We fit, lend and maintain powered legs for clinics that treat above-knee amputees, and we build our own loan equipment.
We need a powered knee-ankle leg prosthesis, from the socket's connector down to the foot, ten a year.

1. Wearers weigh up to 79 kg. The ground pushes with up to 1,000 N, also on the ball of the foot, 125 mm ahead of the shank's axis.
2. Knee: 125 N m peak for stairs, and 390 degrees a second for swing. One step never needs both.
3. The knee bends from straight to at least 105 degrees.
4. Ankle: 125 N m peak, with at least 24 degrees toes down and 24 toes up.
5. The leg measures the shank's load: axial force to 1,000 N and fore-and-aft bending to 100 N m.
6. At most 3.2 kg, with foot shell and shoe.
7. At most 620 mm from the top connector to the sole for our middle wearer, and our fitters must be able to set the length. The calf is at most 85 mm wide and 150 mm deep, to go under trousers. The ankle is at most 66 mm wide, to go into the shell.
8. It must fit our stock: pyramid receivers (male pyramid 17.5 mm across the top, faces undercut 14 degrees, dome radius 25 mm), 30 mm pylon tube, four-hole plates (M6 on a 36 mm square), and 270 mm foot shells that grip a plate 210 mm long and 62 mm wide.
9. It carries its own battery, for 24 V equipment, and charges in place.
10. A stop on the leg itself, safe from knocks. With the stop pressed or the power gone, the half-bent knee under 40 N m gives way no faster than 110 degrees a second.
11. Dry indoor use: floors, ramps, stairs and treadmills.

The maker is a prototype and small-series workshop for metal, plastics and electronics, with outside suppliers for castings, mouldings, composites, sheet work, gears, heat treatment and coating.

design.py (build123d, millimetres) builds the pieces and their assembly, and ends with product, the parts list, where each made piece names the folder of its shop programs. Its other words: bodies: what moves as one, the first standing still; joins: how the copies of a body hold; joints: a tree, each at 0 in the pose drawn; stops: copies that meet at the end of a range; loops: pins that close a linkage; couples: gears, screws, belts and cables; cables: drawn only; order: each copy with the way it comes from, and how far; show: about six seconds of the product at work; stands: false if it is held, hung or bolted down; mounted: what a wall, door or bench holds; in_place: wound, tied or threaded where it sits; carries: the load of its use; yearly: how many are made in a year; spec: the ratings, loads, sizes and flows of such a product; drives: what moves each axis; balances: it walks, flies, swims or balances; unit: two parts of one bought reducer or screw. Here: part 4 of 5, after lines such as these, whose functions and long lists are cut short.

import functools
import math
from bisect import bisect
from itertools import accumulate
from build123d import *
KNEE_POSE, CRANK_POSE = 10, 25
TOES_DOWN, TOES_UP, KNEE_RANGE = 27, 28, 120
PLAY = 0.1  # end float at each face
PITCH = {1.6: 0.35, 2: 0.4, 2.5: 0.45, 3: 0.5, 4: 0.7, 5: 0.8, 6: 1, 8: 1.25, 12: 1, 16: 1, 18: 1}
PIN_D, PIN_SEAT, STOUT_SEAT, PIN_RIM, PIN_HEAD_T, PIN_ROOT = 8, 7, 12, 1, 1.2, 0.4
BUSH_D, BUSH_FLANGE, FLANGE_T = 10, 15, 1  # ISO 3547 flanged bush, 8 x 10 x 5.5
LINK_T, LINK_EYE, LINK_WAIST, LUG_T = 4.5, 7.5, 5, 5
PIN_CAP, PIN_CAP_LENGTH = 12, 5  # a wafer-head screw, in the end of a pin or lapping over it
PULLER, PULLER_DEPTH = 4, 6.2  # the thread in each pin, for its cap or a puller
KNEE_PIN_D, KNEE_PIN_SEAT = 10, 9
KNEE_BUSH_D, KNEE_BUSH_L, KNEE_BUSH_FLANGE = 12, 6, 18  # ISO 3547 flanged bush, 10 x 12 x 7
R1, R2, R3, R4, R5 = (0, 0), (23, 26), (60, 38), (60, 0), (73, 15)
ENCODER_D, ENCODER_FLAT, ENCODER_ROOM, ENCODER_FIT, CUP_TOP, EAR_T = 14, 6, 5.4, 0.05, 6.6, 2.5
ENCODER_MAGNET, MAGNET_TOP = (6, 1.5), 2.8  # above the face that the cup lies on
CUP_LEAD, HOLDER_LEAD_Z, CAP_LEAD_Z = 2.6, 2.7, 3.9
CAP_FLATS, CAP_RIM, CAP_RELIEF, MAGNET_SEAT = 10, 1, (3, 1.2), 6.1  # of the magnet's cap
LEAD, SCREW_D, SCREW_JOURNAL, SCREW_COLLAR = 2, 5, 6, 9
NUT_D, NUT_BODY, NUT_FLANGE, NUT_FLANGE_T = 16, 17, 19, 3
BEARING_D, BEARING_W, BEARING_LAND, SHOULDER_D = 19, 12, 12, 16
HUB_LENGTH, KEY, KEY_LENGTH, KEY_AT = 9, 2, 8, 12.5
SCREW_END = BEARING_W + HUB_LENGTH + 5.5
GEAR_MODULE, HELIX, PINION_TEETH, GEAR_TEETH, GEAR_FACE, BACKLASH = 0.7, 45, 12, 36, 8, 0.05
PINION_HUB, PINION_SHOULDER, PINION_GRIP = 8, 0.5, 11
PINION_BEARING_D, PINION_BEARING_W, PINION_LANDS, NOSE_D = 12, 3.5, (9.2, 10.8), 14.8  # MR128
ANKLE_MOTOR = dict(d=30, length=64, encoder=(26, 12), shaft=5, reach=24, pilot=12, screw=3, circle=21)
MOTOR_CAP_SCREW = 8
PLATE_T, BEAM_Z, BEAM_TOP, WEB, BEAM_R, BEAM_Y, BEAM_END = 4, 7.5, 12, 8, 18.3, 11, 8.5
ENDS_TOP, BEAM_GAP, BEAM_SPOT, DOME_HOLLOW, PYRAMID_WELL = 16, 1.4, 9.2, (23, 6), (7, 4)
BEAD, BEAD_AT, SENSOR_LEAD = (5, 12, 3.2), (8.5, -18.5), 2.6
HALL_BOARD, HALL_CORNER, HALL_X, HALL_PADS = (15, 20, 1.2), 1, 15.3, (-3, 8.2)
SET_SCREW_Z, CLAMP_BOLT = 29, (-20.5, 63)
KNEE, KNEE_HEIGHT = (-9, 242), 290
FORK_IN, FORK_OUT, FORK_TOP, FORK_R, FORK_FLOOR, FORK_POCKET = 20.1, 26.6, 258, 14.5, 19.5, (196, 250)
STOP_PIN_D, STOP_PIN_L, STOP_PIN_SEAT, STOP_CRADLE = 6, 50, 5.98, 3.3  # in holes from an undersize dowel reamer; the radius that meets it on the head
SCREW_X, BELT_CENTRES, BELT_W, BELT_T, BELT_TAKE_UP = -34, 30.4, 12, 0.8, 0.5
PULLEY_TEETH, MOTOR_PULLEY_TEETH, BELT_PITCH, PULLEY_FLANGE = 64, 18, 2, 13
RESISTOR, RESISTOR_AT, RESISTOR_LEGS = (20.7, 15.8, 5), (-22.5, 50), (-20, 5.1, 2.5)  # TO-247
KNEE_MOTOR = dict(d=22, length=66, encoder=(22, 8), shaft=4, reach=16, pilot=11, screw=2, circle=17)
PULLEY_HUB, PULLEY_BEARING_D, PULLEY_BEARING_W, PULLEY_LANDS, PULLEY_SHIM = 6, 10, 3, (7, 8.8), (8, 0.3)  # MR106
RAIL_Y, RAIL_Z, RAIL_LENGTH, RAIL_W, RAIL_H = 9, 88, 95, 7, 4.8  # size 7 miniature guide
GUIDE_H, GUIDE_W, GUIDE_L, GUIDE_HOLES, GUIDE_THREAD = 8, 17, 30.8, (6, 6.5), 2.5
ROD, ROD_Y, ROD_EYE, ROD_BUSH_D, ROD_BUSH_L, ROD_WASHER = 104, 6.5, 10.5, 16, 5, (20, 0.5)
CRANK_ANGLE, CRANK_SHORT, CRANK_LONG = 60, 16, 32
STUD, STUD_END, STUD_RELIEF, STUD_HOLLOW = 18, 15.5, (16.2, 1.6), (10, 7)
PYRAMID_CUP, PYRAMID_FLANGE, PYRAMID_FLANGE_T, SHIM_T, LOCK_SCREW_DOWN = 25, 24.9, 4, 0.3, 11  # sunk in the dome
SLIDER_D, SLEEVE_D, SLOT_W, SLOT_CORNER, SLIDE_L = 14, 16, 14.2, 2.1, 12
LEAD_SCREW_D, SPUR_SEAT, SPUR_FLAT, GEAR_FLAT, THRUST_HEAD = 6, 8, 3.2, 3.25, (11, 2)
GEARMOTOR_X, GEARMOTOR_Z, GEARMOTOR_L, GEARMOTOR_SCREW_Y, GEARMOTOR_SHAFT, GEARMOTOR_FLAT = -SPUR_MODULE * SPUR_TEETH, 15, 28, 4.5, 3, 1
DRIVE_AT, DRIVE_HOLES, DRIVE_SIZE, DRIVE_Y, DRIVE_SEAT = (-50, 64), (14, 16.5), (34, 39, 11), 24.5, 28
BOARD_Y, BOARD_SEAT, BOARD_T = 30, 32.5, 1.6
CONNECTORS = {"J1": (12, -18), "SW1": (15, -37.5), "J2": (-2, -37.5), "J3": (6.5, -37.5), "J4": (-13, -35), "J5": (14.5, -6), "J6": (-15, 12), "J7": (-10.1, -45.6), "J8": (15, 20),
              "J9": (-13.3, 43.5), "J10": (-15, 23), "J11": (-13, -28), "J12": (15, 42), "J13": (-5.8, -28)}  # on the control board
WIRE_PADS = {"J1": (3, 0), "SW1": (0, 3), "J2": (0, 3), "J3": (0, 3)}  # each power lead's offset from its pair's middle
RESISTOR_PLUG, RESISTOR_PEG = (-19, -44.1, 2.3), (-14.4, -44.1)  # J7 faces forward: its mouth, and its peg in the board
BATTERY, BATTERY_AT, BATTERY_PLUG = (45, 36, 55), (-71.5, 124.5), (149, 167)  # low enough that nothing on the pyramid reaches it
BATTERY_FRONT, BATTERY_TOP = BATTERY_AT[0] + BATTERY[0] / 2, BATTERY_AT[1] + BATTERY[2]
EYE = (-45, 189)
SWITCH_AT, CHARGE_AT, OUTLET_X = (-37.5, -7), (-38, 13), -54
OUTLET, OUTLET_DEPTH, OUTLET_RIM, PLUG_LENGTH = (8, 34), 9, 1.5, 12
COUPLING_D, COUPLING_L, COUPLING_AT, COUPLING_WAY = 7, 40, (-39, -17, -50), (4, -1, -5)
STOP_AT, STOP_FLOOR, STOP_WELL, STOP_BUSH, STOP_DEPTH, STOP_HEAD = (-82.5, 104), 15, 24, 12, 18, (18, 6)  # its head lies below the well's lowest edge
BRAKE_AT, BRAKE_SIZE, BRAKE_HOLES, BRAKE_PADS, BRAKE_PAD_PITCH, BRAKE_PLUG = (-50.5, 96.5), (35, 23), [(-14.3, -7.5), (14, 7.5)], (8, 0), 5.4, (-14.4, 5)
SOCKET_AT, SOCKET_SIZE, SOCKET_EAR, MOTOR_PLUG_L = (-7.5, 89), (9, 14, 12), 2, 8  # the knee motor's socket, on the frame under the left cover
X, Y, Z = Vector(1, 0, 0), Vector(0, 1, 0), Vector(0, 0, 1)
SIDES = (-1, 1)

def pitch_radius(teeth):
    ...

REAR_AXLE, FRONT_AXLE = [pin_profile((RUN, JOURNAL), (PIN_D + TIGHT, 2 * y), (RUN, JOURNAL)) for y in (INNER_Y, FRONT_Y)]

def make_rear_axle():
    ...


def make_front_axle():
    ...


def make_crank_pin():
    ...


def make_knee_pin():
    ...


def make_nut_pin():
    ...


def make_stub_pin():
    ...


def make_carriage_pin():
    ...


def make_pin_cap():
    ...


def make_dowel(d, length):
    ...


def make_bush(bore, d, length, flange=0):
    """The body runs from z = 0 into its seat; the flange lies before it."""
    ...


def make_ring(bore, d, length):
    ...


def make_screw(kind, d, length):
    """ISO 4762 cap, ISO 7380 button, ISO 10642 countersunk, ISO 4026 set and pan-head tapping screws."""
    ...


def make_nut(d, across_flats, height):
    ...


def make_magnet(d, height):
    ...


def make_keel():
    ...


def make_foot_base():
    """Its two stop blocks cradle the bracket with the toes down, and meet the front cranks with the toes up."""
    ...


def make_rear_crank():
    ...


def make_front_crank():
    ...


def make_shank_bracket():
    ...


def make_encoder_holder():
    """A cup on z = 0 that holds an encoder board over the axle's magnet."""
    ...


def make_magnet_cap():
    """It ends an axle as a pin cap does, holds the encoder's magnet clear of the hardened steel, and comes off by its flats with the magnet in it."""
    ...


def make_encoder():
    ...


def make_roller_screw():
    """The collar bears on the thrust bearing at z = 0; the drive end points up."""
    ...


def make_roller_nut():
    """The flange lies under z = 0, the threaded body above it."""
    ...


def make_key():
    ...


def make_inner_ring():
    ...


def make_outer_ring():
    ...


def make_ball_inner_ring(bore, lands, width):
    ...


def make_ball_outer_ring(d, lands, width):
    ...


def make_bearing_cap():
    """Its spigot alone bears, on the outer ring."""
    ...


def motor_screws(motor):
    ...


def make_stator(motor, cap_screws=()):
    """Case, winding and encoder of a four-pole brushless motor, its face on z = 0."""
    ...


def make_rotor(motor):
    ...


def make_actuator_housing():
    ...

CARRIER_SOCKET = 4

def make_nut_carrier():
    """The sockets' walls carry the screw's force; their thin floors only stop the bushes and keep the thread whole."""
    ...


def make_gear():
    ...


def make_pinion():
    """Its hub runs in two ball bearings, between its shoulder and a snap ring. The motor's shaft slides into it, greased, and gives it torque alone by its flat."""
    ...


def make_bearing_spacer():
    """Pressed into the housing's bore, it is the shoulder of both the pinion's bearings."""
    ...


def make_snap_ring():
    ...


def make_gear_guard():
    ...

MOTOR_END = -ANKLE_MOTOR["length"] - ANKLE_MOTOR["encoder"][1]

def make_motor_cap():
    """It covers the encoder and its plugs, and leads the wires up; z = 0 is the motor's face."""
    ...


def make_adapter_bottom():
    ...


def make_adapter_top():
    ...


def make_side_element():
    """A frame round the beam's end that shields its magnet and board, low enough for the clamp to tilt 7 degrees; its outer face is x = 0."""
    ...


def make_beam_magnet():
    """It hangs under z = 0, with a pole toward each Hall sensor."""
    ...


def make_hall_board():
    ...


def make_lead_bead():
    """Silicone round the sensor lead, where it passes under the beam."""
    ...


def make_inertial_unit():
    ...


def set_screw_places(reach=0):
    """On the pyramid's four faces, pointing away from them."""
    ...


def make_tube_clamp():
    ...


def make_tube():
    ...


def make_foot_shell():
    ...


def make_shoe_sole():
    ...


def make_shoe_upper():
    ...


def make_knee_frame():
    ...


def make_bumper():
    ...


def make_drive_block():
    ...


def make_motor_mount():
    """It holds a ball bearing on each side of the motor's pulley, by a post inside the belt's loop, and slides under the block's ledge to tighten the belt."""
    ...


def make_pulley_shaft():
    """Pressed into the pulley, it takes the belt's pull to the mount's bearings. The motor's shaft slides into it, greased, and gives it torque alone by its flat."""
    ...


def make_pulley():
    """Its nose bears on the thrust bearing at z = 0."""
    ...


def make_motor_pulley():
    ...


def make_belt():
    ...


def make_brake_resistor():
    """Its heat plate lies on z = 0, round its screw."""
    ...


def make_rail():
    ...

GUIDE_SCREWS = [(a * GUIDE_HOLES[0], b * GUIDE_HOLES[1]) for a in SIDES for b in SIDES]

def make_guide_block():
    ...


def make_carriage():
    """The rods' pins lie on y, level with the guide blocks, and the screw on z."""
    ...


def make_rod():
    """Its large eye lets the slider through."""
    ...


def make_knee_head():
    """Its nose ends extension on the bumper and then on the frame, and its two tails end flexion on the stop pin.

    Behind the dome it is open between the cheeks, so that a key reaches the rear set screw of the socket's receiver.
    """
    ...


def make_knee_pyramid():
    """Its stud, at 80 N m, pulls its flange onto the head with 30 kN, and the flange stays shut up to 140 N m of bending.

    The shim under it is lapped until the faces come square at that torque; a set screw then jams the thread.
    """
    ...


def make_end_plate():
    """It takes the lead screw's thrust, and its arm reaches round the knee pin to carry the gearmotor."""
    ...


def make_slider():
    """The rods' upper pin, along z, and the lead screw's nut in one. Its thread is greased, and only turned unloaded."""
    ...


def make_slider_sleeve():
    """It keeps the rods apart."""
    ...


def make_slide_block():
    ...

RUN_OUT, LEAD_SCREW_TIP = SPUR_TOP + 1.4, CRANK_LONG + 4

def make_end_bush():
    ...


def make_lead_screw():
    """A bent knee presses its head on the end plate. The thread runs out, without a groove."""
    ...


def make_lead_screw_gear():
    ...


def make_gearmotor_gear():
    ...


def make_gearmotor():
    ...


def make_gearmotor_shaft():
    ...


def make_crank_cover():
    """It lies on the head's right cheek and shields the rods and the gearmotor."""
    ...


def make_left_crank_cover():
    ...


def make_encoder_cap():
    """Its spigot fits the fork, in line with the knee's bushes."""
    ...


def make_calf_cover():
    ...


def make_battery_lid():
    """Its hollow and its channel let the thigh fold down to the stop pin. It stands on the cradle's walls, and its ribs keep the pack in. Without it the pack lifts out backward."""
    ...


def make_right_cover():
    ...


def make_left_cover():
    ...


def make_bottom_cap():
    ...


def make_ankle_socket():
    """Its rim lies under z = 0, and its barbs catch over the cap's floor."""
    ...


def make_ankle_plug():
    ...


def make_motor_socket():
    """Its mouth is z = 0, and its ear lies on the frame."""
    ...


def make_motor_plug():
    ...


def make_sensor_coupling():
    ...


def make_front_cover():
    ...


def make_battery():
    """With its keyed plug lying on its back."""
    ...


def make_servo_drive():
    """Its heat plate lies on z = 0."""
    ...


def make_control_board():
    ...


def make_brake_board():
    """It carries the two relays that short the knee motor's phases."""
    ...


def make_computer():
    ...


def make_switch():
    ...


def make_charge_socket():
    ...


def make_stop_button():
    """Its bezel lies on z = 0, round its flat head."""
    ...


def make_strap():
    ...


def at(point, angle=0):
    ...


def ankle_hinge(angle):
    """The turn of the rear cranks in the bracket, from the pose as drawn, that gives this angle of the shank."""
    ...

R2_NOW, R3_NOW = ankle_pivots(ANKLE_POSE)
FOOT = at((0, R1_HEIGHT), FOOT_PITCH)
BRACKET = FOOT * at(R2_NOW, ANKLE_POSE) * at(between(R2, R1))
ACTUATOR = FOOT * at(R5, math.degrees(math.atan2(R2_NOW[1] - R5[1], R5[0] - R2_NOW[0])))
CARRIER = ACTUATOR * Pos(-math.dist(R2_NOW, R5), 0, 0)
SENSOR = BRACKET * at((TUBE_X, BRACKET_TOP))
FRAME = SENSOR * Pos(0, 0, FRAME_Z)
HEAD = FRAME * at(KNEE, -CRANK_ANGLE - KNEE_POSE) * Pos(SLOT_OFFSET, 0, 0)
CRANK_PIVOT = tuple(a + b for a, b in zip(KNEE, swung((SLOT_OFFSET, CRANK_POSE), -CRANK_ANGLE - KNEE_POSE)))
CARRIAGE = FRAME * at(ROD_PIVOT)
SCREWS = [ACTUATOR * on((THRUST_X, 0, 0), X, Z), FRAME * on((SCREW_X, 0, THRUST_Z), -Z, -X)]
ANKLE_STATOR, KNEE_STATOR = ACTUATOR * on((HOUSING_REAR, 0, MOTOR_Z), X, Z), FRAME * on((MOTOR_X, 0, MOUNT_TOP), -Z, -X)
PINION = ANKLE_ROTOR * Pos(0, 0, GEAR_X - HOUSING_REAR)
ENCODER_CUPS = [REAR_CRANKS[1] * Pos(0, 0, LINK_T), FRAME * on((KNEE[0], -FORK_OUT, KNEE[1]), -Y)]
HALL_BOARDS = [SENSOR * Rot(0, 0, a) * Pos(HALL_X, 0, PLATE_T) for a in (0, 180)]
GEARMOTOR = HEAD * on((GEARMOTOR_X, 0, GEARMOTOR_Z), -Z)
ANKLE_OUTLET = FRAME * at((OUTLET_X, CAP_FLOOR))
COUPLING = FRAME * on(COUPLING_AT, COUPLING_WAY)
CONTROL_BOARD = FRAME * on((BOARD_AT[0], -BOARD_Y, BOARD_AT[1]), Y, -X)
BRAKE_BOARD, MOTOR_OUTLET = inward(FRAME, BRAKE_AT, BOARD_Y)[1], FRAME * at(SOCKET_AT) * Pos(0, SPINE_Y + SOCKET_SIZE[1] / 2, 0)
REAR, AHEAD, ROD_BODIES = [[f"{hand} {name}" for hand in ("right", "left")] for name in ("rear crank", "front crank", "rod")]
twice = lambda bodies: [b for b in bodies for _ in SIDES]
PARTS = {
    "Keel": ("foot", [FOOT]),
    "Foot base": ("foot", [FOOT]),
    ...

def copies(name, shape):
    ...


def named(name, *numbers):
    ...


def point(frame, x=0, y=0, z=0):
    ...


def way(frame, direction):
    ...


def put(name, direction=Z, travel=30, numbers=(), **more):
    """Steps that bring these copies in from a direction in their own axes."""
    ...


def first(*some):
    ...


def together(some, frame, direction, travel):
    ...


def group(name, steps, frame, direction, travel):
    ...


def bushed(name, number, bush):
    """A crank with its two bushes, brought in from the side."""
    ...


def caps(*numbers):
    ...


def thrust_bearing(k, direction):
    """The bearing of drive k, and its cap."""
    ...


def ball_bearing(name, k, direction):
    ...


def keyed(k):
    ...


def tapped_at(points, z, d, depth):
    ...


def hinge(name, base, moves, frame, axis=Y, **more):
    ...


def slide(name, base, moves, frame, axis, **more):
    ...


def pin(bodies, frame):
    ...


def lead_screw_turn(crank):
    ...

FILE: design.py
def loom(d, finishes, starts, stations, ends):
    """Leads that lie side by side along one way, each between its own terminals. A station is a body, a frame, a point, and perhaps a heading and a twist."""
    spot = lambda station: Vector(point(station[1], *station[2]))
    middle = lambda some: sum(map(spot, some), Vector()) / len(some)
    spots, across, shared = [middle(starts), *map(spot, stations), middle(ends)], spot(starts[-1]) - spot(starts[0]), []
    for station, before, here, after in zip(stations, spots, spots[1:], spots[2:]):
        heading = (Vector(way(station[1], station[3])) if station[3:] else (here - before).normalized() + (after - here).normalized()).normalized()
        across = (across - heading * across.dot(heading)).normalized() if starts[1:] else across
        twisted = across.rotate(Axis((0, 0, 0), heading), station[4]) if station[4:] else across
        shared.append((station[0], here, twisted * (d + 0.05), heading))
    rounded = lambda vector: [round(v, 3) for v in vector]
    terminal = lambda station: [station[0], rounded(spot(station)), way(station[1], station[3])]
    return [{"d": d, "finish": finish, "through": [terminal(start), *[[body, rounded(here + step * (k - (len(starts) - 1) / 2)), rounded(heading)] for body, here, step, heading in shared], terminal(end)]}
            for k, (finish, start, end) in enumerate(zip(finishes, starts, ends))]


def calf_way(*points):
    return [("shank", FRAME, p[:3], *p[3:]) for p in points]


def terminals(centre, heading, count=1, step=(0, 0, 0), body="shank", frame=FRAME):
    """A row of them, with the way that their leads run."""
    return [(body, frame, tuple(Vector(centre) + Vector(step) * (k - (count - 1) / 2)), heading.normalized()) for k in range(count)]


def on_board(reference):
    dx, dy = WIRE_PADS.get(reference, (0, 0))
    return terminals((*CONNECTORS[reference], BOARD_T), Z, 1 + (reference in WIRE_PADS), (2 * dx, 2 * dy, 0), frame=CONTROL_BOARD)


def on_socket(y, count=1, step=0):
    return terminals((0, y, OUTLET_DEPTH), -Z, count, (0, step, 0), frame=ANKLE_OUTLET)


def on_plug(y, count=1, step=0):
    return terminals((0, y, -OUTLET_RIM - PLUG_LENGTH), -Z, count, (0, step, 0), frame=ANKLE_OUTLET)


def on_motor_socket(y, count=1, step=0):
    return terminals((0, y, SOCKET_SIZE[2]), -Z, count, (step, 0, 0), frame=MOTOR_OUTLET)


def on_motor_plug(y, count=1, step=0):
    return terminals((0, y, -MOTOR_PLUG_L), -Z, count, (step, 0, 0), frame=MOTOR_OUTLET)


def on_adapter(*points):
    return [("shank", SENSOR, p[:3], *p[3:]) for p in points]


def on_hall_board(k, end, heading):
    return terminals((HALL_PADS[0] - 2, end * (HALL_PADS[1] + 1), HALL_BOARD[2] + 0.7), heading, frame=HALL_BOARDS[k])


def in_coupling(end):
    return terminals((0, 0, end * COUPLING_L / 2), Z, frame=COUPLING)


def down_mast(behind):
    """Into the motor cap, so far behind the motor."""
    return [("actuator", ANKLE_STATOR, (x, 0, MOTOR_END - behind), -X) for x in (32, 12)]


def on_ankle_motor(x, count, step):
    return terminals((x, 0, MOTOR_END), Z, count, (0, step, 0), "actuator", ANKLE_STATOR)


def made(name, material, finish, **more):
    return {name: {"folder": name.lower().replace(" ", "_"), "material": material, "finish": finish, **more}}


def thread(d, start, end, male=False):
    return {"male": male, "d": d, "pitch": PITCH[d], "from": list(start), "to": list(end)}


def bought(name, what, **more):
    return {name: {"bought": what, **more}}


STANDARD = {"cap": "ISO4762 M", "button": "ISO7380 M", "sunk": "ISO10642 M", "set": "ISO4026 M", "tapping": "TAPPING "}
FASTENERS = {
    "Keel screw": ("sunk", 5, 16), "Bearing cap screw": ("sunk", 3, 8), "Resistor screw": ("cap", 3, 10), "Ankle motor screw": ("cap", 3, 6),
    "Guard screw": ("cap", 3, 6), "Motor cap screw": ("cap", 2, 6), "Encoder screw": ("cap", 2, 6), "Adapter screw": ("sunk", 6, 12),
    "Beam screw": ("sunk", 4, 8), "Side screw": ("cap", 2, 5), "Pyramid set screw": ("set", 8, 12), "Pinch bolt": ("cap", 5, 16),
    "Lower block screw": ("cap", 5, 30), "Upper block screw": ("cap", 5, 25), "Knee motor screw": ("cap", 2, 6), "Rail screw": ("cap", 2, 6),
    "Carriage screw": ("cap", 2, 6), "End plate screw": ("sunk", 3, 12), "Gearmotor screw": ("cap", 1.6, 5), "Pyramid lock screw": ("set", 5, 8), "Mount screw": ("cap", 3, 10),
    "Crank cover screw": ("button", 2.5, 6), "Cover screw": ("button", 3, 16), "Tab screw": ("tapping", 2.2, 6.5), "Bottom cap screw": ("tapping", 2.9, 13),
    "Front cover screw": ("button", 2.5, 8), "Drive screw": ("button", 2.5, 8), "Board screw": ("button", 2.5, 8), "Motor socket screw": ("button", 2.5, 6),
}
LOADED = ["Keel screw", "Bearing cap screw", "Adapter screw", "Beam screw", "Pyramid set screw", "Pinch bolt", "Lower block screw", "Upper block screw", "Rail screw", "Carriage screw", "End plate screw", "Pyramid lock screw", "Mount screw"]


def screws(name):
    return copies(name, make_screw(*FASTENERS[name]))


if __name__ == "__main__":
    assembly = Compound(children=[
        *copies("Keel", make_keel()),  # Keel
        *copies("Foot base", make_foot_base()),  # Foot base
        *screws("Keel screw"),  # Keel screw
        *copies("Rear crank", make_rear_crank()),  # Rear crank
        *copies("Front crank", make_front_crank()),  # Front crank
        *copies("Rod", make_rod()),  # Rod
        *copies("Bush", make_bush(PIN_D, BUSH_D, LINK_T, BUSH_FLANGE)),  # Bush
        *copies("Rod bush", make_bush(SLIDER_D, ROD_BUSH_D, ROD_BUSH_L)),  # Rod bush
        *copies("Rod washer", make_ring(SLIDER_D, *ROD_WASHER)),  # Rod washer
        *copies("Rear axle", make_rear_axle()),  # Rear axle
        *copies("Front axle", make_front_axle()),  # Front axle
        *copies("Crank pin", make_crank_pin()),  # Crank pin
        *copies("Nut pin", make_nut_pin()),  # Nut pin
        *copies("Stub pin", make_stub_pin()),  # Stub pin
        *copies("Carriage pin", make_carriage_pin()),  # Carriage pin
        *copies("Pin cap", make_pin_cap()),  # Pin cap
        *copies("Magnet cap", make_magnet_cap()),  # Magnet cap
        *copies("Shank bracket", make_shank_bracket()),  # Shank bracket
        *copies("Actuator housing", make_actuator_housing()),  # Actuator housing
        *copies("Bearing outer ring", make_outer_ring()),  # Bearing outer ring
        *copies("Bearing inner ring", make_inner_ring()),  # Bearing inner ring
        *copies("Bearing cap", make_bearing_cap()),  # Bearing cap
        *screws("Bearing cap screw"),  # Bearing cap screw
        *copies("Roller screw", make_roller_screw()),  # Roller screw
        *copies("Roller nut", make_roller_nut()),  # Roller nut
        *copies("Key", make_key()),  # Key
        *copies("Lock nut", make_nut(6, 10, 5.2)),  # Lock nut
        *copies("Nut carrier", make_nut_carrier()),  # Nut carrier
        *copies("Carrier bush", make_bush(PIN_D, BUSH_D, CARRIER_SOCKET)),  # Carrier bush
        *copies("Gear", make_gear()),  # Gear
        *copies("Pinion", make_pinion()),  # Pinion
        *copies("Pinion outer ring", make_ball_outer_ring(PINION_BEARING_D, PINION_LANDS, PINION_BEARING_W)),  # Pinion outer ring
        *copies("Pinion inner ring", make_ball_inner_ring(PINION_HUB, PINION_LANDS, PINION_BEARING_W)),  # Pinion inner ring
        *copies("Bearing spacer", make_bearing_spacer()),  # Bearing spacer
        *copies("Snap ring", make_snap_ring()),  # Snap ring
        *copies("Ankle motor stator", make_stator(ANKLE_MOTOR, (-MOTOR_CAP_SCREW, MOTOR_CAP_SCREW))),  # Ankle motor stator
        *copies("Ankle motor rotor", make_rotor(ANKLE_MOTOR)),  # Ankle motor rotor
        *screws("Ankle motor screw"),  # Ankle motor screw
        *copies("Gear guard", make_gear_guard()),  # Gear guard
        *screws("Guard screw"),  # Guard screw
        *copies("Motor cap", make_motor_cap()),  # Motor cap
        *screws("Motor cap screw"),  # Motor cap screw
        *copies("Encoder holder", make_encoder_holder()),  # Encoder holder
        *copies("Encoder cap", make_encoder_cap()),  # Encoder cap
        *copies("Joint encoder", make_encoder()),  # Joint encoder
        *copies("Encoder magnet", make_magnet(*ENCODER_MAGNET)),  # Encoder magnet
        *screws("Encoder screw"),  # Encoder screw
        *copies("Foot shell", make_foot_shell()),  # Foot shell
        *copies("Shoe sole", make_shoe_sole()),  # Shoe sole
        *copies("Shoe upper", make_shoe_upper()),  # Shoe upper
        *copies("Adapter bottom", make_adapter_bottom()),  # Adapter bottom
        *copies("Adapter top", make_adapter_top()),  # Adapter top
        *screws("Adapter screw"),  # Adapter screw
        *screws("Beam screw"),  # Beam screw
        *copies("Beam magnet", make_beam_magnet()),  # Beam magnet
        *copies("Side element", make_side_element()),  # Side element
        *screws("Side screw"),  # Side screw
        *copies("Hall board", make_hall_board()),  # Hall board
        *copies("Lead bead", make_lead_bead()),  # Lead bead
        *copies("Inertial unit", make_inertial_unit()),  # Inertial unit
        *copies("Tube clamp", make_tube_clamp()),  # Tube clamp
        *screws("Pyramid set screw"),  # Pyramid set screw
        *screws("Pinch bolt"),  # Pinch bolt
        *copies("Tube", make_tube()),  # Tube
        *copies("Knee frame", make_knee_frame()),  # Knee frame
        *copies("Knee bush", make_bush(KNEE_PIN_D, KNEE_BUSH_D, KNEE_BUSH_L, KNEE_BUSH_FLANGE)),  # Knee bush
        *copies("Left knee bush", make_bush(PIN_D, BUSH_D, FORK_OUT - FORK_IN, BUSH_FLANGE)),  # Left knee bush
        *copies("Knee pin", make_knee_pin()),  # Knee pin
        *copies("Bumper", make_bumper()),  # Bumper
        *copies("Stop pin", make_dowel(STOP_PIN_D, STOP_PIN_L)),  # Stop pin
        *copies("Drive block", make_drive_block()),  # Drive block
        *screws("Lower block screw"),  # Lower block screw
        *screws("Upper block screw"),  # Upper block screw
        *copies("Brake resistor", make_brake_resistor()),  # Brake resistor
        *screws("Resistor screw"),  # Resistor screw
        *copies("Knee motor stator", make_stator(KNEE_MOTOR)),  # Knee motor stator
        *copies("Knee motor rotor", make_rotor(KNEE_MOTOR)),  # Knee motor rotor
        *screws("Knee motor screw"),  # Knee motor screw
        *copies("Screw pulley", make_pulley()),  # Screw pulley
        *copies("Motor pulley", make_motor_pulley()),  # Motor pulley
        *copies("Motor mount", make_motor_mount()),  # Motor mount
        *screws("Mount screw"),  # Mount screw
        *copies("Pulley shaft", make_pulley_shaft()),  # Pulley shaft
        *copies("Pulley outer ring", make_ball_outer_ring(PULLEY_BEARING_D, PULLEY_LANDS, PULLEY_BEARING_W)),  # Pulley outer ring
        *copies("Pulley inner ring", make_ball_inner_ring(PULLEY_HUB, PULLEY_LANDS, PULLEY_BEARING_W)),  # Pulley inner ring
        *copies("Pulley shim", make_ring(PULLEY_HUB + PLAY, *PULLEY_SHIM)),  # Pulley shim
        *copies("Motor socket", make_motor_socket()),  # Motor socket
        *screws("Motor socket screw"),  # Motor socket screw
        *copies("Motor plug", make_motor_plug()),  # Motor plug
        *copies("Belt", make_belt()),  # Belt
        *copies("Guide rail", make_rail()),  # Guide rail
        *screws("Rail screw"),  # Rail screw
        *copies("Guide block", make_guide_block()),  # Guide block
        *copies("Carriage", make_carriage()),  # Carriage
        *screws("Carriage screw"),  # Carriage screw
        *copies("Knee head", make_knee_head()),  # Knee head
        *copies("Knee pyramid", make_knee_pyramid()),  # Knee pyramid
        *copies("Pyramid shim", make_ring(STUD + PLAY, PYRAMID_FLANGE, SHIM_T)),  # Pyramid shim
        *screws("Pyramid lock screw"),  # Pyramid lock screw
        *copies("End plate", make_end_plate()),  # End plate
        *copies("End bush", make_end_bush()),  # End bush
        *screws("End plate screw"),  # End plate screw
        *copies("Slider", make_slider()),  # Slider
        *copies("Slider sleeve", make_slider_sleeve()),  # Slider sleeve
        *copies("Slide block", make_slide_block()),  # Slide block
        *copies("Lead screw", make_lead_screw()),  # Lead screw
        *copies("Lead screw gear", make_lead_screw_gear()),  # Lead screw gear
        *copies("Gearmotor", make_gearmotor()),  # Gearmotor
        *copies("Gearmotor shaft", make_gearmotor_shaft()),  # Gearmotor shaft
        *copies("Gearmotor gear", make_gearmotor_gear()),  # Gearmotor gear
        *screws("Gearmotor screw"),  # Gearmotor screw
        *copies("Crank cover", make_crank_cover()),  # Crank cover
        *copies("Left crank cover", make_left_crank_cover()),  # Left crank cover
        *screws("Crank cover screw"),  # Crank cover screw
        *copies("Calf cover", make_calf_cover()),  # Calf cover
        *copies("Right cover", make_right_cover()),  # Right cover
        *copies("Left cover", make_left_cover()),  # Left cover
        *copies("Bottom cap", make_bottom_cap()),  # Bottom cap
        *copies("Front cover", make_front_cover()),  # Front cover
        *screws("Cover screw"),  # Cover screw
        *screws("Tab screw"),  # Tab screw
        *screws("Bottom cap screw"),  # Bottom cap screw
        *screws("Front cover screw"),  # Front cover screw
        *copies("Battery", make_battery()),  # Battery
        *copies("Battery lid", make_battery_lid()),  # Battery lid
        *copies("Servo drive", make_servo_drive()),  # Servo drive
        *screws("Drive screw"),  # Drive screw
        *copies("Control board", make_control_board()),  # Control board
        *copies("Brake board", make_brake_board()),  # Brake board
        *copies("Computer", make_computer()),  # Computer
        *screws("Board screw"),  # Board screw
        *copies("Board nut", make_nut(2.5, 5, 2)),  # Board nut
        *copies("Main switch", make_switch()),  # Main switch
        *copies("Charge socket", make_charge_socket()),  # Charge socket
        *copies("Charge socket nut", make_nut(8, 13, 4)),  # Charge socket nut
        *copies("Stop button", make_stop_button()),  # Stop button
        *copies("Stop button nut", make_nut(STOP_BUSH, 14, 2.5)),  # Stop button nut
        *copies("Ankle socket", make_ankle_socket()),  # Ankle socket
        *copies("Ankle plug", make_ankle_plug()),  # Ankle plug
        *copies("Sensor coupling", make_sensor_coupling()),  # Sensor coupling
        *copies("Strap", make_strap()),  # Strap
    ])

ALLOY, TEMPERED, RED, DYED, BRIGHT, BLACK, GREY = "aluminium 7075-T6", "alloy steel 42CrMo4", "#c5281c anodised", "#1c1c1f anodised", "aluminium", "#1b1b1d plastic", "#55565a plastic"
ROLLER_SCREW, BEARING, GUIDE = "planetary roller screw 5 x 2 with threaded nut", "double-row axial angular contact ball bearing ZKLN0619-2Z, 6 x 19 x 12, shielded", f"miniature linear guide MGN7H, {RAIL_LENGTH} mm"
ANKLE_MOTOR_NAME, KNEE_MOTOR_NAME = [f"brushless motor, four-pole, {m['d']} mm, 24 V {watts} W, with Hall sensors and encoder" for m, watts in ((ANKLE_MOTOR, 200), (KNEE_MOTOR, 120))]
GEARMOTOR_NAME, SHOE = "DC gear motor 12 mm, 100:1, 12 V 3 W, with encoder", "running shoe, size 43, laced"
PINION_BEARING_NAME, PULLEY_BEARING_NAME = [f"deep-groove ball bearing {size}, shielded" for size in ("MR128-2Z, 8 x 12 x 3.5", "MR106-2Z, 6 x 10 x 3")]
ANKLE_CONTACTS, MOTOR_CONTACTS = [f"keyed, 3 power contacts 30 A and {count} signal contacts" for count in (15, 8)]
DARK, RED_LEAD, BLUE = "black rubber", "#b3201a rubber", "#5f8fe0 rubber"
POLES, GEARMOTOR_TAIL = [RED_LEAD, DARK], GEARMOTOR_Z + GEARMOTOR_L
RIBBON_CORES = 7  # 5 V, ground, three Hall sensors, and the encoder's A and B
CABLES = [
    *loom(2.4, POLES, on_board("J1"), calf_way((-68.5, -17.5, 113.5), (-79, -14, 104.5), (-86, -11.5, 105.5), (-94.5, -6.5, 117.5), (-96.5, -3, 133.5)), terminals((BATTERY_FRONT - BATTERY[0] - 2.6, 0, BATTERY_PLUG[0]), Z, 2, (0, -5, 0))),  # battery
    *loom(2.4, [RED_LEAD] * 2, on_board("SW1"), calf_way((-78.5, -14.5, 86), (-85, -16.5, 73), (-74.5, -10, 41), (-71.5, -12.5, 33.5), (-63, -14.5, 26), (-51, -14.5, 24)), terminals((*SWITCH_AT, 13), X - Z, 2, (0, -7, 0))),  # main switch
    *loom(2.4, POLES, on_board("J2"), calf_way((-51.5, -18, 92)), terminals((-53, -16, 81.5), -Z, 2, (0, 2.5, 0))),  # ankle drive's supply
    *loom(2.4, POLES, on_board("J3"), calf_way((-67.5, -14.5, 94), (-77, -4.5, 86), (-77.5, 6, 81), (-74, 12.5, 78)), terminals((-65, 16, 77), X, 2, (0, 0, 3))),  # knee drive's supply
    *loom(2, [DARK] * 2, terminals((*RESISTOR_PLUG[:2], BOARD_T + RESISTOR_PLUG[2]), -X, 2, (0, 3, 0), frame=CONTROL_BOARD), calf_way((-23, -26, 92, X), (-3, -29, 96), (1.5, -24.5, 86.5)), terminals((RESISTOR_AT[0], -15.5, 70), Y - Z, 2, (10.2, 0, 0))),  # brake resistor
    *loom(2, [DARK], on_board("J4"), calf_way((-39.5, -22.5, 98.5)), terminals((-41, -20.5, 83.5), -Z)),  # ankle drive's commands
    *loom(2, [DARK], on_board("J5"), calf_way((-75, -16.5, 112), (-92.5, -12, 112.5), (-97, -9.5, 105.5), (-80.5, 7.5, 78.5), (-76, 11, 74.5)), terminals((-65, 16, 69), X)),  # knee drive's commands
    *loom(2, [DARK], on_board("J10"), calf_way((-39, -22, 155.5), (-55, -25, 127.5), (-75.5, -7, 117), (-76.5, 3.5, 120), (-61, 19.5, 121), (-50.5, 23, 125)), terminals((-42, 25.5, 128), 2 * X + Y)),  # computer
    *loom(2.4, [DARK], on_board("J11"), calf_way((-38.5, -22, 104.5), (-36.5, -21, 93.5), (-16.5, -23.5, 52.5), (-20.5, -26.5, 32.5), (-26.5, -25.5, 26.5), (-30, -22, 23.5), (-38, 9, 18)), terminals((*CHARGE_AT, 9), -Z)),  # charge socket
    *loom(2, [DARK], on_board("J12"), calf_way((-68, -22, 174), (-75.5, -27.5, 141), (-79, -21, 122), (-81.5, -15, 109)), terminals((STOP_AT[0], STOP_FLOOR - STOP_DEPTH, STOP_AT[1]), Y)),  # stop button
    *loom(1.5, [DARK], on_board("J13"), calf_way((-51, -18, 106), (-67.5, -13, 103), (-78, 0.5, 96.5), (-69.5, 13.5, 96.5)), terminals((*BRAKE_PLUG, BOARD_T), -Z, frame=BRAKE_BOARD)),  # relays' coils
    *loom(2.2, [DARK] * 3, terminals((*BRAKE_PADS, BOARD_T), Z, 3, (0, BRAKE_PAD_PITCH, 0), frame=BRAKE_BOARD), [], terminals((-39.5, 21, 83.5), -Z, 3, (3.5, 0, 0))),  # relays' contacts
    *loom(2.2, [DARK] * 3, terminals((-58.9, 9.3, 117), X + 2 * Y, 3, (0, 0, 2.3)), calf_way((-47.5, 20, 116), (-15.5, 21.5, 113)), on_motor_socket(-1, 3, 2.5)),  # knee motor's phases
    *loom(3.5, [DARK], terminals((-58.9, 9.3, 110), X + 2 * Y), calf_way((-45.5, 22, 107.5), (-16.5, 25.5, 114)), on_motor_socket(3.5)),  # knee motor's Hall sensors and encoder
    *loom(2.2, [DARK] * 3, on_motor_plug(-1, 3, 2.5), calf_way((-17.5, 20, 68.5)), terminals((-33, 20, 68), -X, 3, (0, 0, -2.5))),  # knee drive's phases
    *loom(3.5, [DARK], on_motor_plug(3.5), calf_way((-14.5, 23.5, 67), (-23, 22.5, 60)), terminals((-33, 21.5, 57), -X)),  # knee drive's Hall sensors and encoder
    *loom(2.2, [DARK] * 3, terminals((-65, -16, 61), -X, 3, (0, 0, 3)), calf_way((-75.5, -8.5, 58.5), (-78, 5.5, 52.5), (-72.5, 13.5, 36), (-66.5, 15, 25), (-62, 12.5, 20)), on_socket(0, 3, 3)),  # ankle motor's phases
    *loom(3.5, [DARK], terminals((-65, -16, 72), -X), calf_way((-78, -8.5, 68.5), (-78, 6.5, 59), (-71, 13.5, 45), (-62, 14.5, 27.5), (-56, 13.5, 16.5)), on_socket(11)),  # ankle motor's Hall sensors and encoder

    *loom(2.6, [DARK], on_board("J8"), calf_way((-65.5, -21, 152), (-59.5, -21, 138), (-23, -28, 107.5), (-24.5, -30.5, 81.5), (-31, -27, 44.5), (-35.5, -26, 33.5), (-39, -23, 24.5), (-51.5, -13, 13)), on_socket(-11)),  # ankle's sensors
    *loom(1.5, [DARK], on_board("J6"), calf_way((-34, -21.5, 152), (-17, -30.5, 186), (-24.5, -27.5, 205.5), (KNEE[0] - 1, -FORK_OUT - 1.8, 224, Z), (KNEE[0], -FORK_OUT - CAP_LEAD_Z, KNEE[1] - 12, Z)), terminals((KNEE[0], -FORK_OUT - CAP_LEAD_Z, KNEE[1] - 7), Z)),  # knee encoder
    *loom(2.4, [DARK], on_board("J9"), calf_way((-44, -15.5, 177), (-45.5, -4, 179), (EYE[0], 0, EYE[1] - 2, Z), (EYE[0], 0, EYE[1] + 2, Z)),
          terminals((GEARMOTOR_X - 3, 0, GEARMOTOR_TAIL), -Z, body="thigh", frame=HEAD)),  # adjuster: from the eye it hangs free, long enough for the straight knee
    # The loops from the plug to the ankle: phases, the motor's ribbon, and the sensors' lead, which forks at its coupling
    *loom(2.2, [DARK, RED_LEAD, DARK], on_plug(0, 3, 3), calf_way((-58, 0, -38), (-76, 0, -70), (-72, 0, -97)) + down_mast(11), on_ankle_motor(3, 3, 2.3)),
    *loom(1.2, [BLUE] * RIBBON_CORES, on_plug(11, RIBBON_CORES, 1.25), calf_way((-34, 11, -50, -Z, 45), (-58, 11, -88, -Z, 60), (-43, 6, -108, X - Z, 35)) + down_mast(8.6), on_ankle_motor(6, RIBBON_CORES, 1.25)),
    *loom(SENSOR_LEAD, [DARK], on_plug(-11), [], in_coupling(-1)),
    *loom(SENSOR_LEAD, [DARK], in_coupling(1), calf_way((-6, -27, -84), (7, -36, -112)) + on_adapter((BEAD_AT[0], -35, 10), (BEAD_AT[0], -25.5, PLATE_T + BEAD[2] / 2, Y), (BEAD_AT[0], -12.5, PLATE_T + BEAD[2] / 2, Y)), on_hall_board(0, -1, X + 2 * Y)),
    *loom(1.5, [DARK], in_coupling(1), calf_way((-23, -17, -78), (-28, 10, -100), (-29, 24, -128)) + [("shank", BRACKET, (3, 26, 60)), ("shank", BRACKET, (5, 27, 38)),
          (REAR[1], ENCODER_CUPS[0], (16, -23, 8)), (REAR[1], ENCODER_CUPS[0], (3, -17, 4))],
          terminals((0, -7, HOLDER_LEAD_Z), Y, body=REAR[1], frame=ENCODER_CUPS[0])),
    # The bus runs on from the front Hall board to the rear one, and to the inertial unit
    *loom(1.2, [DARK], on_hall_board(0, 1, Y), on_adapter((8, 22, 6), (0, 27.5, 6), (-8, 22, 6)), on_hall_board(1, -1, Y)),
    *loom(1.2, [DARK], on_hall_board(1, 1, Y), on_adapter((-15, -14.5, 6.3), (-16, -17.5, 10), (-13, -14, BEAM_TOP + BEAM_GAP / 2, X + Y)), terminals((-4, -5, BEAM_TOP + BEAM_GAP / 2), X + Y, frame=SENSOR)),
]
BODIES = {"thigh": []}
for piece, (carried, places) in PARTS.items():
    for copy, body in zip(named(piece), [carried] * len(places) if isinstance(carried, str) else carried):
        BODIES.setdefault(body, []).append(copy)
pairs = lambda some, others, how: [[a, b, how] for a, b in zip(some, others * len(some) if len(others) == 1 else others)]

product = {
    "name": "Powered knee-ankle leg prosthesis",
    "yearly": 10,
    "pieces": {
        **made("Keel", ALLOY, DYED),
        **made("Foot base", ALLOY, RED), **made("Shank bracket", ALLOY, RED), **made("Knee frame", ALLOY, RED), **made("Knee head", ALLOY, RED),
        **made("Rear crank", ALLOY, BRIGHT), **made("Front crank", ALLOY, BRIGHT), **made("Rod", ALLOY, DYED),
        **made("Actuator housing", ALLOY, DYED), **made("Bearing cap", ALLOY, BRIGHT), **made("Bearing spacer", ALLOY, BRIGHT), **made("Drive block", ALLOY, BRIGHT), **made("Motor mount", ALLOY, BRIGHT), **made("Carriage", ALLOY, BRIGHT),
        **{k: v for name in ("Front axle", "Crank pin", "Nut pin", "Stub pin", "Carriage pin", "Knee pin") for k, v in made(name, "stainless steel 420", "stainless steel").items()},
        **made("Rear axle", "stainless steel 420", "stainless steel", threads=tapped_at([(0, 0)], 0, PULLER, PULLER_DEPTH) + tapped_at([(0, 0)], REAR_AXLE[-1][1], PULLER, -PULLER_DEPTH)),
        **made("Nut carrier", TEMPERED, "blackened steel"), **made("Pulley shaft", TEMPERED, "blackened steel"), **made("Gear", "case-hardening steel 16MnCr5", "blackened steel"), **made("Pinion", "case-hardening steel 16MnCr5", "blackened steel"),
        **made("Adapter bottom", TEMPERED, "nickel"), **made("Adapter top", TEMPERED, "nickel"),
        **made("Side element", ALLOY, BRIGHT), **made("Tube", "aluminium 6061-T6", DYED),
        **made("Knee pyramid", TEMPERED, "nickel", threads=[thread(STUD, (0, 0, -STUD_END), (0, 0, -PYRAMID_FLANGE_T - STUD_RELIEF[1]), True)]), **made("End plate", TEMPERED, "blackened steel"),
        **made("Slider", TEMPERED, "blackened steel", threads=[thread(LEAD_SCREW_D, (-SLIDER_D / 2, 0, 0), (SLIDER_D / 2, 0, 0))]), **made("Slide block", "phosphor bronze", "bronze"), **made("Slider sleeve", "acetal (POM)", "white plastic"),
        **made("Lead screw", TEMPERED, "blackened steel", threads=[thread(LEAD_SCREW_D, (0, 0, LEAD_SCREW_TIP), (0, 0, RUN_OUT), True)]),
        **made("End bush", "phosphor bronze", "bronze"), **made("Lead screw gear", "brass C360", "brass"), **made("Gearmotor gear", "brass C360", "brass"),
        **made("Bumper", "rubber NBR", "black rubber"),
        **made("Encoder holder", "PET", BLACK), **made("Encoder cap", "PET", GREY),
        **made("Magnet cap", "stainless steel 303", "stainless steel", threads=[thread(PULLER, (0, 0, -PIN_CAP_LENGTH), (0, 0, -CAP_RELIEF[1]), True)]),
        **made("Calf cover", "PA12", BLACK), **made("Right cover", "PA12", BLACK), **made("Left cover", "PA12", BLACK), **made("Bottom cap", "PA12", BLACK), **made("Battery lid", "PA12", BLACK),
        **made("Gear guard", "PA12", BLACK), **made("Motor cap", "PA12", BLACK),
        **made("Crank cover", "PA12", GREY), **made("Left crank cover", "PA12", GREY), **made("Front cover", "PA12", GREY),
        **made("Control board", "FR4", "green plastic"), **made("Brake board", "FR4", "green plastic"), **made("Hall board", "FR4", "green plastic"),
        # Screws that carry the wearer or a drive are alloy steel of class 10.9 or better; the rest are stainless. Every metal thread takes medium threadlocker, but for the adjuster's lead screw.
        **{name: {"bought": f"{STANDARD[kind]}{d}x{length}", "finish": "zinc steel" if name in LOADED else "stainless steel"} for name, (kind, d, length) in FASTENERS.items()},
        **bought("Lock nut", "ISO4032 M6x0.75"), **bought("Board nut", "ISO4032 M2.5"),
        **bought("Pin cap", f"wafer-head socket screw M{PULLER} x {PIN_CAP_LENGTH}, head {PIN_CAP} x {PIN_HEAD_T}", material="stainless steel", finish="stainless steel", grams=1.5, threads=[thread(PULLER, (0, 0, 0), (0, 0, -PIN_CAP_LENGTH), True)]),
        **bought("Encoder magnet", "MAGNET 6x1.5"),  # magnetised across its diameter
        **bought("Beam magnet", "samarium-cobalt magnet, cube 3 x 3 x 3", material="steel", finish="nickel", grams=0.2),
        **bought("Charge socket", "JACK 5.5x2.1"), **bought("Charge socket nut", "ISO4035 M8x1"),
        **bought("Main switch", "rocker switch 20 A 28 V DC, snap-in, for a 19.2 x 12.9 cut-out", material="plastic", finish="black plastic", grams=4.5),
        **bought("Stop button", "stop button, flat head 18, M12 x 1 bush, latching, push again to release, one gold break contact 24 V 1 A", material="plastic", finish="red plastic", grams=8, threads=[thread(STOP_BUSH, (0, 0, 0), (0, 0, -8), True)]),
        **bought("Stop button nut", "panel nut M12 x 1, 14 across flats", material="brass", finish="nickel", grams=1.2, threads=[thread(STOP_BUSH, (0, 0, 0), (0, 0, 2.5))]),
        **bought("Ankle socket", f"snap-in panel socket, {ANKLE_CONTACTS}", material="plastic", finish="black plastic", grams=4),
        **bought("Ankle plug", f"latching cable plug with strain relief, {ANKLE_CONTACTS}", material="plastic", finish="black plastic", grams=6),
        **bought("Motor socket", f"cable socket with a fixing ear, {MOTOR_CONTACTS}", material="plastic", finish="black plastic", grams=2.5),
        **bought("Motor plug", f"latching cable plug, {MOTOR_CONTACTS}", material="plastic", finish="black plastic", grams=2.5),
        **bought("Sensor coupling", "screw-locking cable plug and socket M5, five poles, keyed", material="plastic", finish="black plastic", grams=4),
        **bought("Lead bead", "silicone sealant, neutral cure", material="silicone", finish="#e8e8e4 rubber", grams=0.1),
        **bought("Stop pin", "hardened dowel pin ISO 8734 6 m6 x 50", material="steel", finish="steel", grams=11),
        **bought("Pyramid shim", "shim ring DIN 988, 18 x 25 x 0.3", material="stainless steel", finish="stainless steel", grams=0.55),
        **bought("Key", "parallel key DIN 6885 B 2 x 2 x 8", material="steel", finish="steel", grams=0.3),
        **bought("Snap ring", "lugless snap ring for a shaft of 8, 0.8 thick", material="spring steel", finish="blackened steel", grams=0.2, flexible=True),
        **bought("Bush", "PTFE-lined flanged bush ISO 3547, 8 x 10 x 5.5, flange 15 x 1", material="bronze", finish="bronze", grams=1.9),
        **bought("Carrier bush", "PTFE-lined bush 8 x 10 x 4", material="bronze", finish="bronze", grams=0.8),
        **bought("Rod bush", "PTFE-lined bush ISO 3547, 14 x 16 x 5", material="bronze", finish="bronze", grams=1.8),
        **bought("Rod washer", "PTFE washer 14 x 20 x 0.5", material="PTFE", finish="white plastic", grams=0.2),
        **bought("Left knee bush", "PTFE-lined flanged bush ISO 3547, 8 x 10 x 7.5, flange 15 x 1", material="bronze", finish="bronze", grams=2.3),
        **bought("Knee bush", "PTFE-lined flanged bush ISO 3547, 10 x 12 x 7, flange 18 x 1", material="bronze", finish="bronze", grams=2.9),
        **bought("Bearing outer ring", BEARING, material="steel", finish="steel", grams=12), **bought("Bearing inner ring", BEARING, material="steel", finish="steel", grams=8),
        **bought("Pinion outer ring", PINION_BEARING_NAME, material="steel", finish="steel", grams=0.6), **bought("Pinion inner ring", PINION_BEARING_NAME, material="steel", finish="steel", grams=0.4),
        **bought("Pulley outer ring", PULLEY_BEARING_NAME, material="steel", finish="steel", grams=0.4), **bought("Pulley inner ring", PULLEY_BEARING_NAME, material="steel", finish="steel", grams=0.25),
        **bought("Pulley shim", "shim ring 6 x 8 x 0.3", material="stainless steel", finish="stainless steel", grams=0.05),
        **bought("Brake resistor", "thick-film power resistor TO-247, 3.3 ohm, 100 W", material="ceramic", finish="black plastic", grams=6),
        **bought("Roller screw", ROLLER_SCREW, material="steel", finish="steel", grams=24, threads=[{"male": True, "d": SCREW_JOURNAL, "pitch": 0.75, "from": [0, 0, SCREW_END], "to": [0, 0, BEARING_W + HUB_LENGTH - 0.5]}]),
        **bought("Roller nut", ROLLER_SCREW, material="steel", finish="steel", grams=25, threads=[thread(NUT_D, (0, 0, 0), (0, 0, NUT_BODY), True)]),
        **bought("Ankle motor stator", ANKLE_MOTOR_NAME, material="steel", finish="stainless steel", grams=230,
                 threads=tapped_at(motor_screws(ANKLE_MOTOR), 0, 3, -5) + tapped_at([(0, s * MOTOR_CAP_SCREW) for s in SIDES], MOTOR_END, 2, 5)),
        **bought("Ankle motor rotor", ANKLE_MOTOR_NAME, material="steel", finish="steel", grams=70),
        **bought("Knee motor stator", KNEE_MOTOR_NAME, material="steel", finish="stainless steel", grams=140, threads=tapped_at(motor_screws(KNEE_MOTOR), 0, 2, -5)),
        **bought("Knee motor rotor", KNEE_MOTOR_NAME, material="steel", finish="steel", grams=40),
        **bought("Gearmotor", GEARMOTOR_NAME, material="steel", finish="steel", grams=10, threads=tapped_at([(0, s * GEARMOTOR_SCREW_Y) for s in SIDES], 0, 1.6, -2.6)),
        **bought("Gearmotor shaft", GEARMOTOR_NAME, material="steel", finish="steel", grams=1),
        **bought("Screw pulley", f"timing pulley GT2, {PULLEY_TEETH} teeth, {BELT_W} wide, bore 6 with keyway", material="aluminium", finish="aluminium", grams=24),
        **bought("Motor pulley", f"timing pulley GT2, {MOTOR_PULLEY_TEETH} teeth, {BELT_W} wide, bore {PULLEY_HUB}", material="steel", finish="steel", grams=6.5),
        **bought("Belt", f"timing belt 2MGT (GT3), 150 x {BELT_W}", material="rubber", finish="black rubber", grams=2.5),
        **bought("Guide rail", GUIDE, material="steel", finish="steel", grams=20.5),
        **bought("Guide block", GUIDE, material="steel", finish="steel", grams=15, threads=[thread(2, (-GUIDE_H, y, z), (GUIDE_THREAD - GUIDE_H, y, z)) for y, z in GUIDE_SCREWS]),
        **bought("Tube clamp", "prosthetic tube clamp adapter, 30 mm, with pyramid receiver", material="titanium", finish="stainless steel", grams=78,
                 threads=[*[thread(8, point(p, z=4), point(p, z=12)) for p in set_screw_places()], thread(5, (CLAMP_BOLT[0], 0.8, CLAMP_BOLT[1]), (CLAMP_BOLT[0], 8, CLAMP_BOLT[1]))]),
        **bought("Joint encoder", f"absolute magnetic encoder module, {ENCODER_D} mm with a flat, 12 bit, 3.3 V", material="FR4", finish="green plastic", grams=1),
        **bought("Inertial unit", "nine-axis inertial module, I2C, 3.3 V", material="FR4", finish="green plastic", grams=0.5),
        **bought("Servo drive", "miniature brushless servo drive, 24 V, 30 A peak, PWM command, safe torque off", material="aluminium", finish="#c9a43c paint", grams=25,
                 threads=tapped_at([(a * DRIVE_HOLES[0], b * DRIVE_HOLES[1]) for a in SIDES for b in SIDES], 0, 2.5, 5.5)),
        **bought("Computer", "single-board computer with Wi-Fi, 65 x 30, 5 V 2 W", material="FR4", finish="green plastic", grams=11),
        **bought("Battery", "lithium-polymer battery 6S 22.2 V 1050 mAh with protection and balancing board, thermistor and XT30 plug", material="plastic", finish="#27407a plastic", grams=186),
        **bought("Foot shell", "cosmetic prosthetic foot shell, size 27, polyurethane", material="foam", finish="#d9a877 plastic", grams=130),
        **bought("Shoe sole", SHOE, material="foam", finish="#ece8e6 plastic", grams=140, prop=True), **bought("Shoe upper", SHOE, material="fabric", finish="#222224 fabric", grams=90, prop=True),
        **bought("Strap", "hook-and-loop strap, 50 mm", material="fabric", finish="#141416 fabric", grams=18),
    },
    "bodies": BODIES,
    "joins": [
        *pairs(named("Bush"), twice(named("Rear crank") + named("Front crank") + named("Actuator housing")) + named("Rod"), "press"), *pairs(named("Rod bush"), named("Rod"), "press"),
        *pairs(named("Carrier bush"), named("Nut carrier"), "press"), *pairs(["Knee bush-1", "Left knee bush-1", "Stop pin-1"], named("Knee frame"), "press"),
        # Each pin is pressed in, and a cap in its end or over its head keeps it there
        *pairs(["Rear axle-1", "Front axle-1", *named("Stub pin")], named("Foot base"), "press"), *pairs(named("Crank pin") + named("Nut pin"), named("Shank bracket"), "press"),
        *pairs(named("Carriage pin"), named("Carriage"), "press"), *pairs(["Knee pin-1", "End bush-1"], named("Knee head"), "press"),
        *pairs(named("Slide block"), named("Slider"), "press"), ["Gearmotor gear-1", "Gearmotor shaft-1", "glue"], ["Lead screw gear-1", "Lead screw-1", "glue"],
        ["Bearing spacer-1", "Actuator housing-1", "press"], ["Snap ring-1", "Pinion-1", "snap"],
        ["Motor pulley-1", "Pulley shaft-1", "press"], *pairs(named("Pulley outer ring"), named("Motor mount"), "glue"), ["Bumper-1", "Knee frame-1", "glue"],
        *pairs(named("Encoder magnet"), named("Magnet cap"), "glue"), *pairs(named("Joint encoder"), ["Encoder holder-1", "Encoder cap-1"], "glue"),
        *pairs(["Inertial unit-1", "Lead bead-1", *named("Beam magnet"), *named("Hall board")], named("Adapter bottom"), "glue"),
        *pairs(named("Board nut"), ["Control board-1"] * 4 + ["Computer-1"] * 4 + ["Brake board-1"] * 2, "glue"),
        ["Tube clamp-1", "Tube-1", "clamp"], ["Knee frame-1", "Tube-1", "clamp"], *pairs(["Main switch-1", "Ankle socket-1"], named("Bottom cap"), "snap"), ["Ankle plug-1", "Ankle socket-1", "press"], ["Motor plug-1", "Motor socket-1", "snap"],
        ["Strap-1", "Calf cover-1", "tie"],  # wrapped round and closed with hook and loop
    ],
    "joints": [
        hinge("knee", "thigh", "shank", FRAME * at(KNEE), range=[-KNEE_POSE, KNEE_RANGE - KNEE_POSE]),
        slide("crank length", "thigh", "slider", HEAD, Z, range=[CRANK_SHORT - CRANK_POSE, CRANK_LONG - CRANK_POSE]),
        hinge("lead screw", "thigh", "lead screw", HEAD, Z, range=[lead_screw_turn(CRANK_LONG), lead_screw_turn(CRANK_SHORT)]),
        hinge("gearmotor shaft", "thigh", "gearmotor shaft", GEARMOTOR, -Z),
        slide("carriage", "shank", "carriage", CARRIAGE, Z),
        *[hinge(body, "carriage", body, CARRIAGE) for body in ROD_BODIES],
        hinge("knee screw", "shank", "knee screw", SCREWS[1], Z),
        hinge("knee rotor", "shank", "knee rotor", KNEE_STATOR, Z),
        # The ankle is a four-bar: this range of the pivot R2 moves the foot from 27 degrees toes down to 28 toes up.
        hinge("ankle", "shank", REAR[0], FOOT * at(R2_NOW), -Y, range=[ankle_hinge(-TOES_DOWN), ankle_hinge(TOES_UP)]),
        hinge("R1", REAR[0], "foot", FOOT),
        hinge("left R2", "shank", REAR[1], FOOT * at(R2_NOW)),
        *[hinge(f"{body.split()[0]} R3", "shank", body, FOOT * at(R3_NOW)) for body in AHEAD],
        hinge("R5", "foot", "actuator", ACTUATOR),
        slide("ankle nut", "actuator", "ankle nut", CARRIER, -X),
        hinge("ankle screw", "actuator", "ankle screw", SCREWS[0], Z),
        hinge("ankle rotor", "actuator", "ankle rotor", ANKLE_STATOR, Z),
    ],
    "loops": [
        *[pin([body, "slider"], FRAME * at(CRANK_PIVOT)) for body in ROD_BODIES],
        pin([REAR[1], "foot"], FOOT), *[pin([body, "foot"], FOOT * at(R4)) for body in AHEAD], pin(["ankle nut", "shank"], CARRIER),
    ],
    "couples": [
        {"follows": "knee screw", "drive": "carriage", "ratio": 360 / LEAD, "between": ["Roller screw-2", "Roller nut-2"], "unit": True},
        {"follows": "knee rotor", "drive": "knee screw", "between": ["Motor pulley-1", "Screw pulley-1"], "belt": "Belt-1"},
        {"follows": "ankle screw", "drive": "ankle nut", "ratio": 360 / LEAD, "between": ["Roller screw-1", "Roller nut-1"], "unit": True},
        {"follows": "ankle rotor", "drive": "ankle screw", "ratio": -GEAR_TEETH / PINION_TEETH, "between": ["Pinion-1", "Gear-1"]},
        {"follows": "crank length", "drive": "lead screw", "ratio": -PITCH[LEAD_SCREW_D] / 360, "between": ["Slider-1", "Lead screw-1"]},
        {"follows": "gearmotor shaft", "drive": "lead screw", "ratio": -1, "between": ["Gearmotor gear-1", "Lead screw gear-1"]},
    ],
    "stops": [
        {"joint": "knee", "at": -KNEE_POSE, "between": ["Knee head-1", "Bumper-1"]},
        {"joint": "knee", "at": KNEE_RANGE - KNEE_POSE, "between": ["Knee head-1", "Stop pin-1"]},
        {"joint": "ankle", "at": ankle_hinge(-TOES_DOWN), "between": ["Shank bracket-1", "Foot base-1"]},
        {"joint": "ankle", "at": ankle_hinge(TOES_UP), "between": ["Front crank-1", "Foot base-1"]},
        {"joint": "crank length", "at": CRANK_SHORT - CRANK_POSE, "between": ["Slide block-1", "Knee head-1"]},
        {"joint": "crank length", "at": CRANK_LONG - CRANK_POSE, "between": ["Slide block-1", "Knee head-1"]},
    ],
    "drives": [
        {"joint": "knee", "by": ["Knee motor stator-1", "Knee motor rotor-1"], "rated": 17, "peak": 125, "speed": 390, "brake": False},  # torques on the long crank at mid range, speed on the short one
        {"joint": "ankle", "by": ["Ankle motor stator-1", "Ankle motor rotor-1"], "rated": 17, "peak": 66, "speed": 450, "brake": False},  # at R2 near neutral; the linkage makes about 170 N m of it at the foot
        {"joint": "lead screw", "by": ["Gearmotor-1", "Gearmotor shaft-1"], "rated": 0.03, "peak": 0.12, "speed": 1900, "brake": False},
    ],
    # Rails: 22.2 V from the pack through a 20 A time-lag fuse and the main switch (20 A lasting, 30 A for a second) to both drives, each with 30 A peak in its motor,
    # and to the adjuster's bridge (1 A, pulsed down to 12 V); 25.2 V 1 A from the charge socket through a diode and the fuse to the pack;
    # 5 V 3 A from the step-down converter for the computer and the drives' torque-off inputs; 3.3 V 0.3 A for the controller, the encoders and the sensing adapter.
    # Supply leads are silicone wire of 1.5 mm2, one for each pole; phases and the brake resistor have 1 mm2.
    # J1 battery, SW1 main switch, J2 and J4 ankle drive (right), J3 and J5 knee drive (left), J6 knee encoder, J7 brake resistor, J8 sensing adapter (I2C) and ankle encoder,
    # J9 adjuster motor and its encoder, J10 computer, J11 charge socket, J12 stop button, J13 the brake board's coils (22.2 V, 50 mA). All that goes to the ankle passes one plug under the calf.
    # The calf is wired on the bench, with its bottom cap. Four plugs join it to the frame, all reached with the side covers off: the knee motor's on the left; J6, J7 and J9 on the right.
    # Braking charges the pack; when the pack refuses, a chopper puts the brake resistor on the rail at 27.5 V (8 A, 230 W).
    # The stop button, or a lead to it that stays broken for 25 ms, clears a latch that takes the torque off both drives and the adjuster; it stays off until the controller arms it again.
    # A pin of the controller feeds the stop loop, so that its reset, its watchdog or a fault that it finds clears the latch too.
    # With the torque off, or no supply at all, the brake board's relays drop and short the knee motor's phases: the knee then yields slowly, with 24 to 54 N m for each rad/s.
    # Each motor's phases, Hall sensors and encoder go to its own drive. No joint has a holding brake.
    "cables": CABLES,
    "order": [
        # ankle
        *first("Foot base-1"), *put("Keel", -Z), *put("Keel screw"), *put("Rear axle", -Z, 50), *put("Front axle", -Z, 70),
        *bushed("Rear crank", 1, 1), *bushed("Rear crank", 2, 3), *caps(1), *put("Magnet cap", numbers=[1]),
        *group("actuator", [
            *first("Actuator housing-1"), *put("Bush", -Z, numbers=(9, 10)), *thrust_bearing(1, 1), *put("Bearing spacer"), *ball_bearing("Pinion", 1, Z), *ball_bearing("Pinion", 2, -Z),
            *group("ankle screw", first("Roller screw-1", "Roller nut-1") + put("Nut carrier", X, 100) + put("Carrier bush", -Z), ACTUATOR, -X, 40),
            *keyed(1), *put("Gear"), *put("Lock nut", numbers=[1]),
            *put("Pinion", lead=round(math.tau * pitch_radius(PINION_TEETH), 2), at=point(PINION)), *put("Snap ring", -Z, 10),
            *together(["Ankle motor stator-1", "Ankle motor rotor-1"], ACTUATOR, -X, 130),
            *[{"put": [copy], "path": [way(ACTUATOR, 10 * X), way(ANKLE_STATOR, 2 * Vector(hole))]} for copy, hole in zip(named("Ankle motor screw"), motor_screws(ANKLE_MOTOR))],
            *put("Motor cap", -Z, 40), *put("Motor cap screw")], FOOT, Z, 90),
        *put("Stub pin", -Z), *caps(4, 5), {"put": ["Gear guard-1"], "path": [way(ACTUATOR, 26 * X), way(FOOT, 60 * Z)]}, *put("Guard screw", travel=40),
        *group("bracket with sensing adapter", [
            *first("Shank bracket-1"), *put("Crank pin", Z, 15), *put("Adapter bottom"), *put("Adapter screw"), *put("Hall board", X), *put("Beam magnet", X),
            *put("Inertial unit"), *put("Adapter top"), *put("Beam screw"), {"put": ["Lead bead-1"], "in_place": "poured"}, *put("Side element", X), *put("Side screw")], BRACKET, Z, 90),
        *put("Nut pin", -Z), *caps(8, 9), *bushed("Front crank", 1, 5), *bushed("Front crank", 2, 7), *caps(2, 3, 6, 7),
        *put("Encoder magnet", numbers=[1]), *group("ankle encoder", first("Encoder holder-1") + put("Joint encoder", -Z, numbers=[1]), ENCODER_CUPS[0], Z, 30), *put("Encoder screw", numbers=(1, 2)),
        # tube
        *put("Tube clamp"), *put("Pyramid set screw"), *put("Tube", travel=50), *put("Pinch bolt", numbers=[1]),
        # knee
        *group("knee", [
            *first("Knee frame-1"), *put("Knee bush", -Z, 12), *put("Left knee bush", -Z, 12), *put("Bumper"), *put("Guide rail", -X), *put("Rail screw"), *put("Guide block", Z, 45),
            *group("knee drive", [
                *first("Drive block-1"), *thrust_bearing(2, -1), *put("Brake resistor"), *put("Resistor screw"),
                *group("knee motor", [
                    *first("Motor mount-1"), *ball_bearing("Pulley", 1, Z), *put("Pulley shim", numbers=[1]), *put("Motor pulley", X), *put("Pulley shaft"), *put("Pulley shim", numbers=[2]), *ball_bearing("Pulley", 2, Z),
                    *together(["Knee motor stator-1", "Knee motor rotor-1"], FRAME, Z, 50), *put("Knee motor screw")], FRAME, -X, 30), *put("Mount screw", travel=80),
                *group("knee screw", first("Roller screw-2", "Roller nut-2") + put("Carriage", travel=70), FRAME, Z, 110),
                *keyed(2), *put("Screw pulley"), *put("Lock nut", numbers=[2]), {"put": ["Belt-1"], "in_place": "threaded"}], FRAME, -X, 40),
            *put("Lower block screw", travel=40), *put("Upper block screw", travel=40), *put("Carriage screw", travel=60), *put("Motor socket", Y), *put("Motor socket screw"),
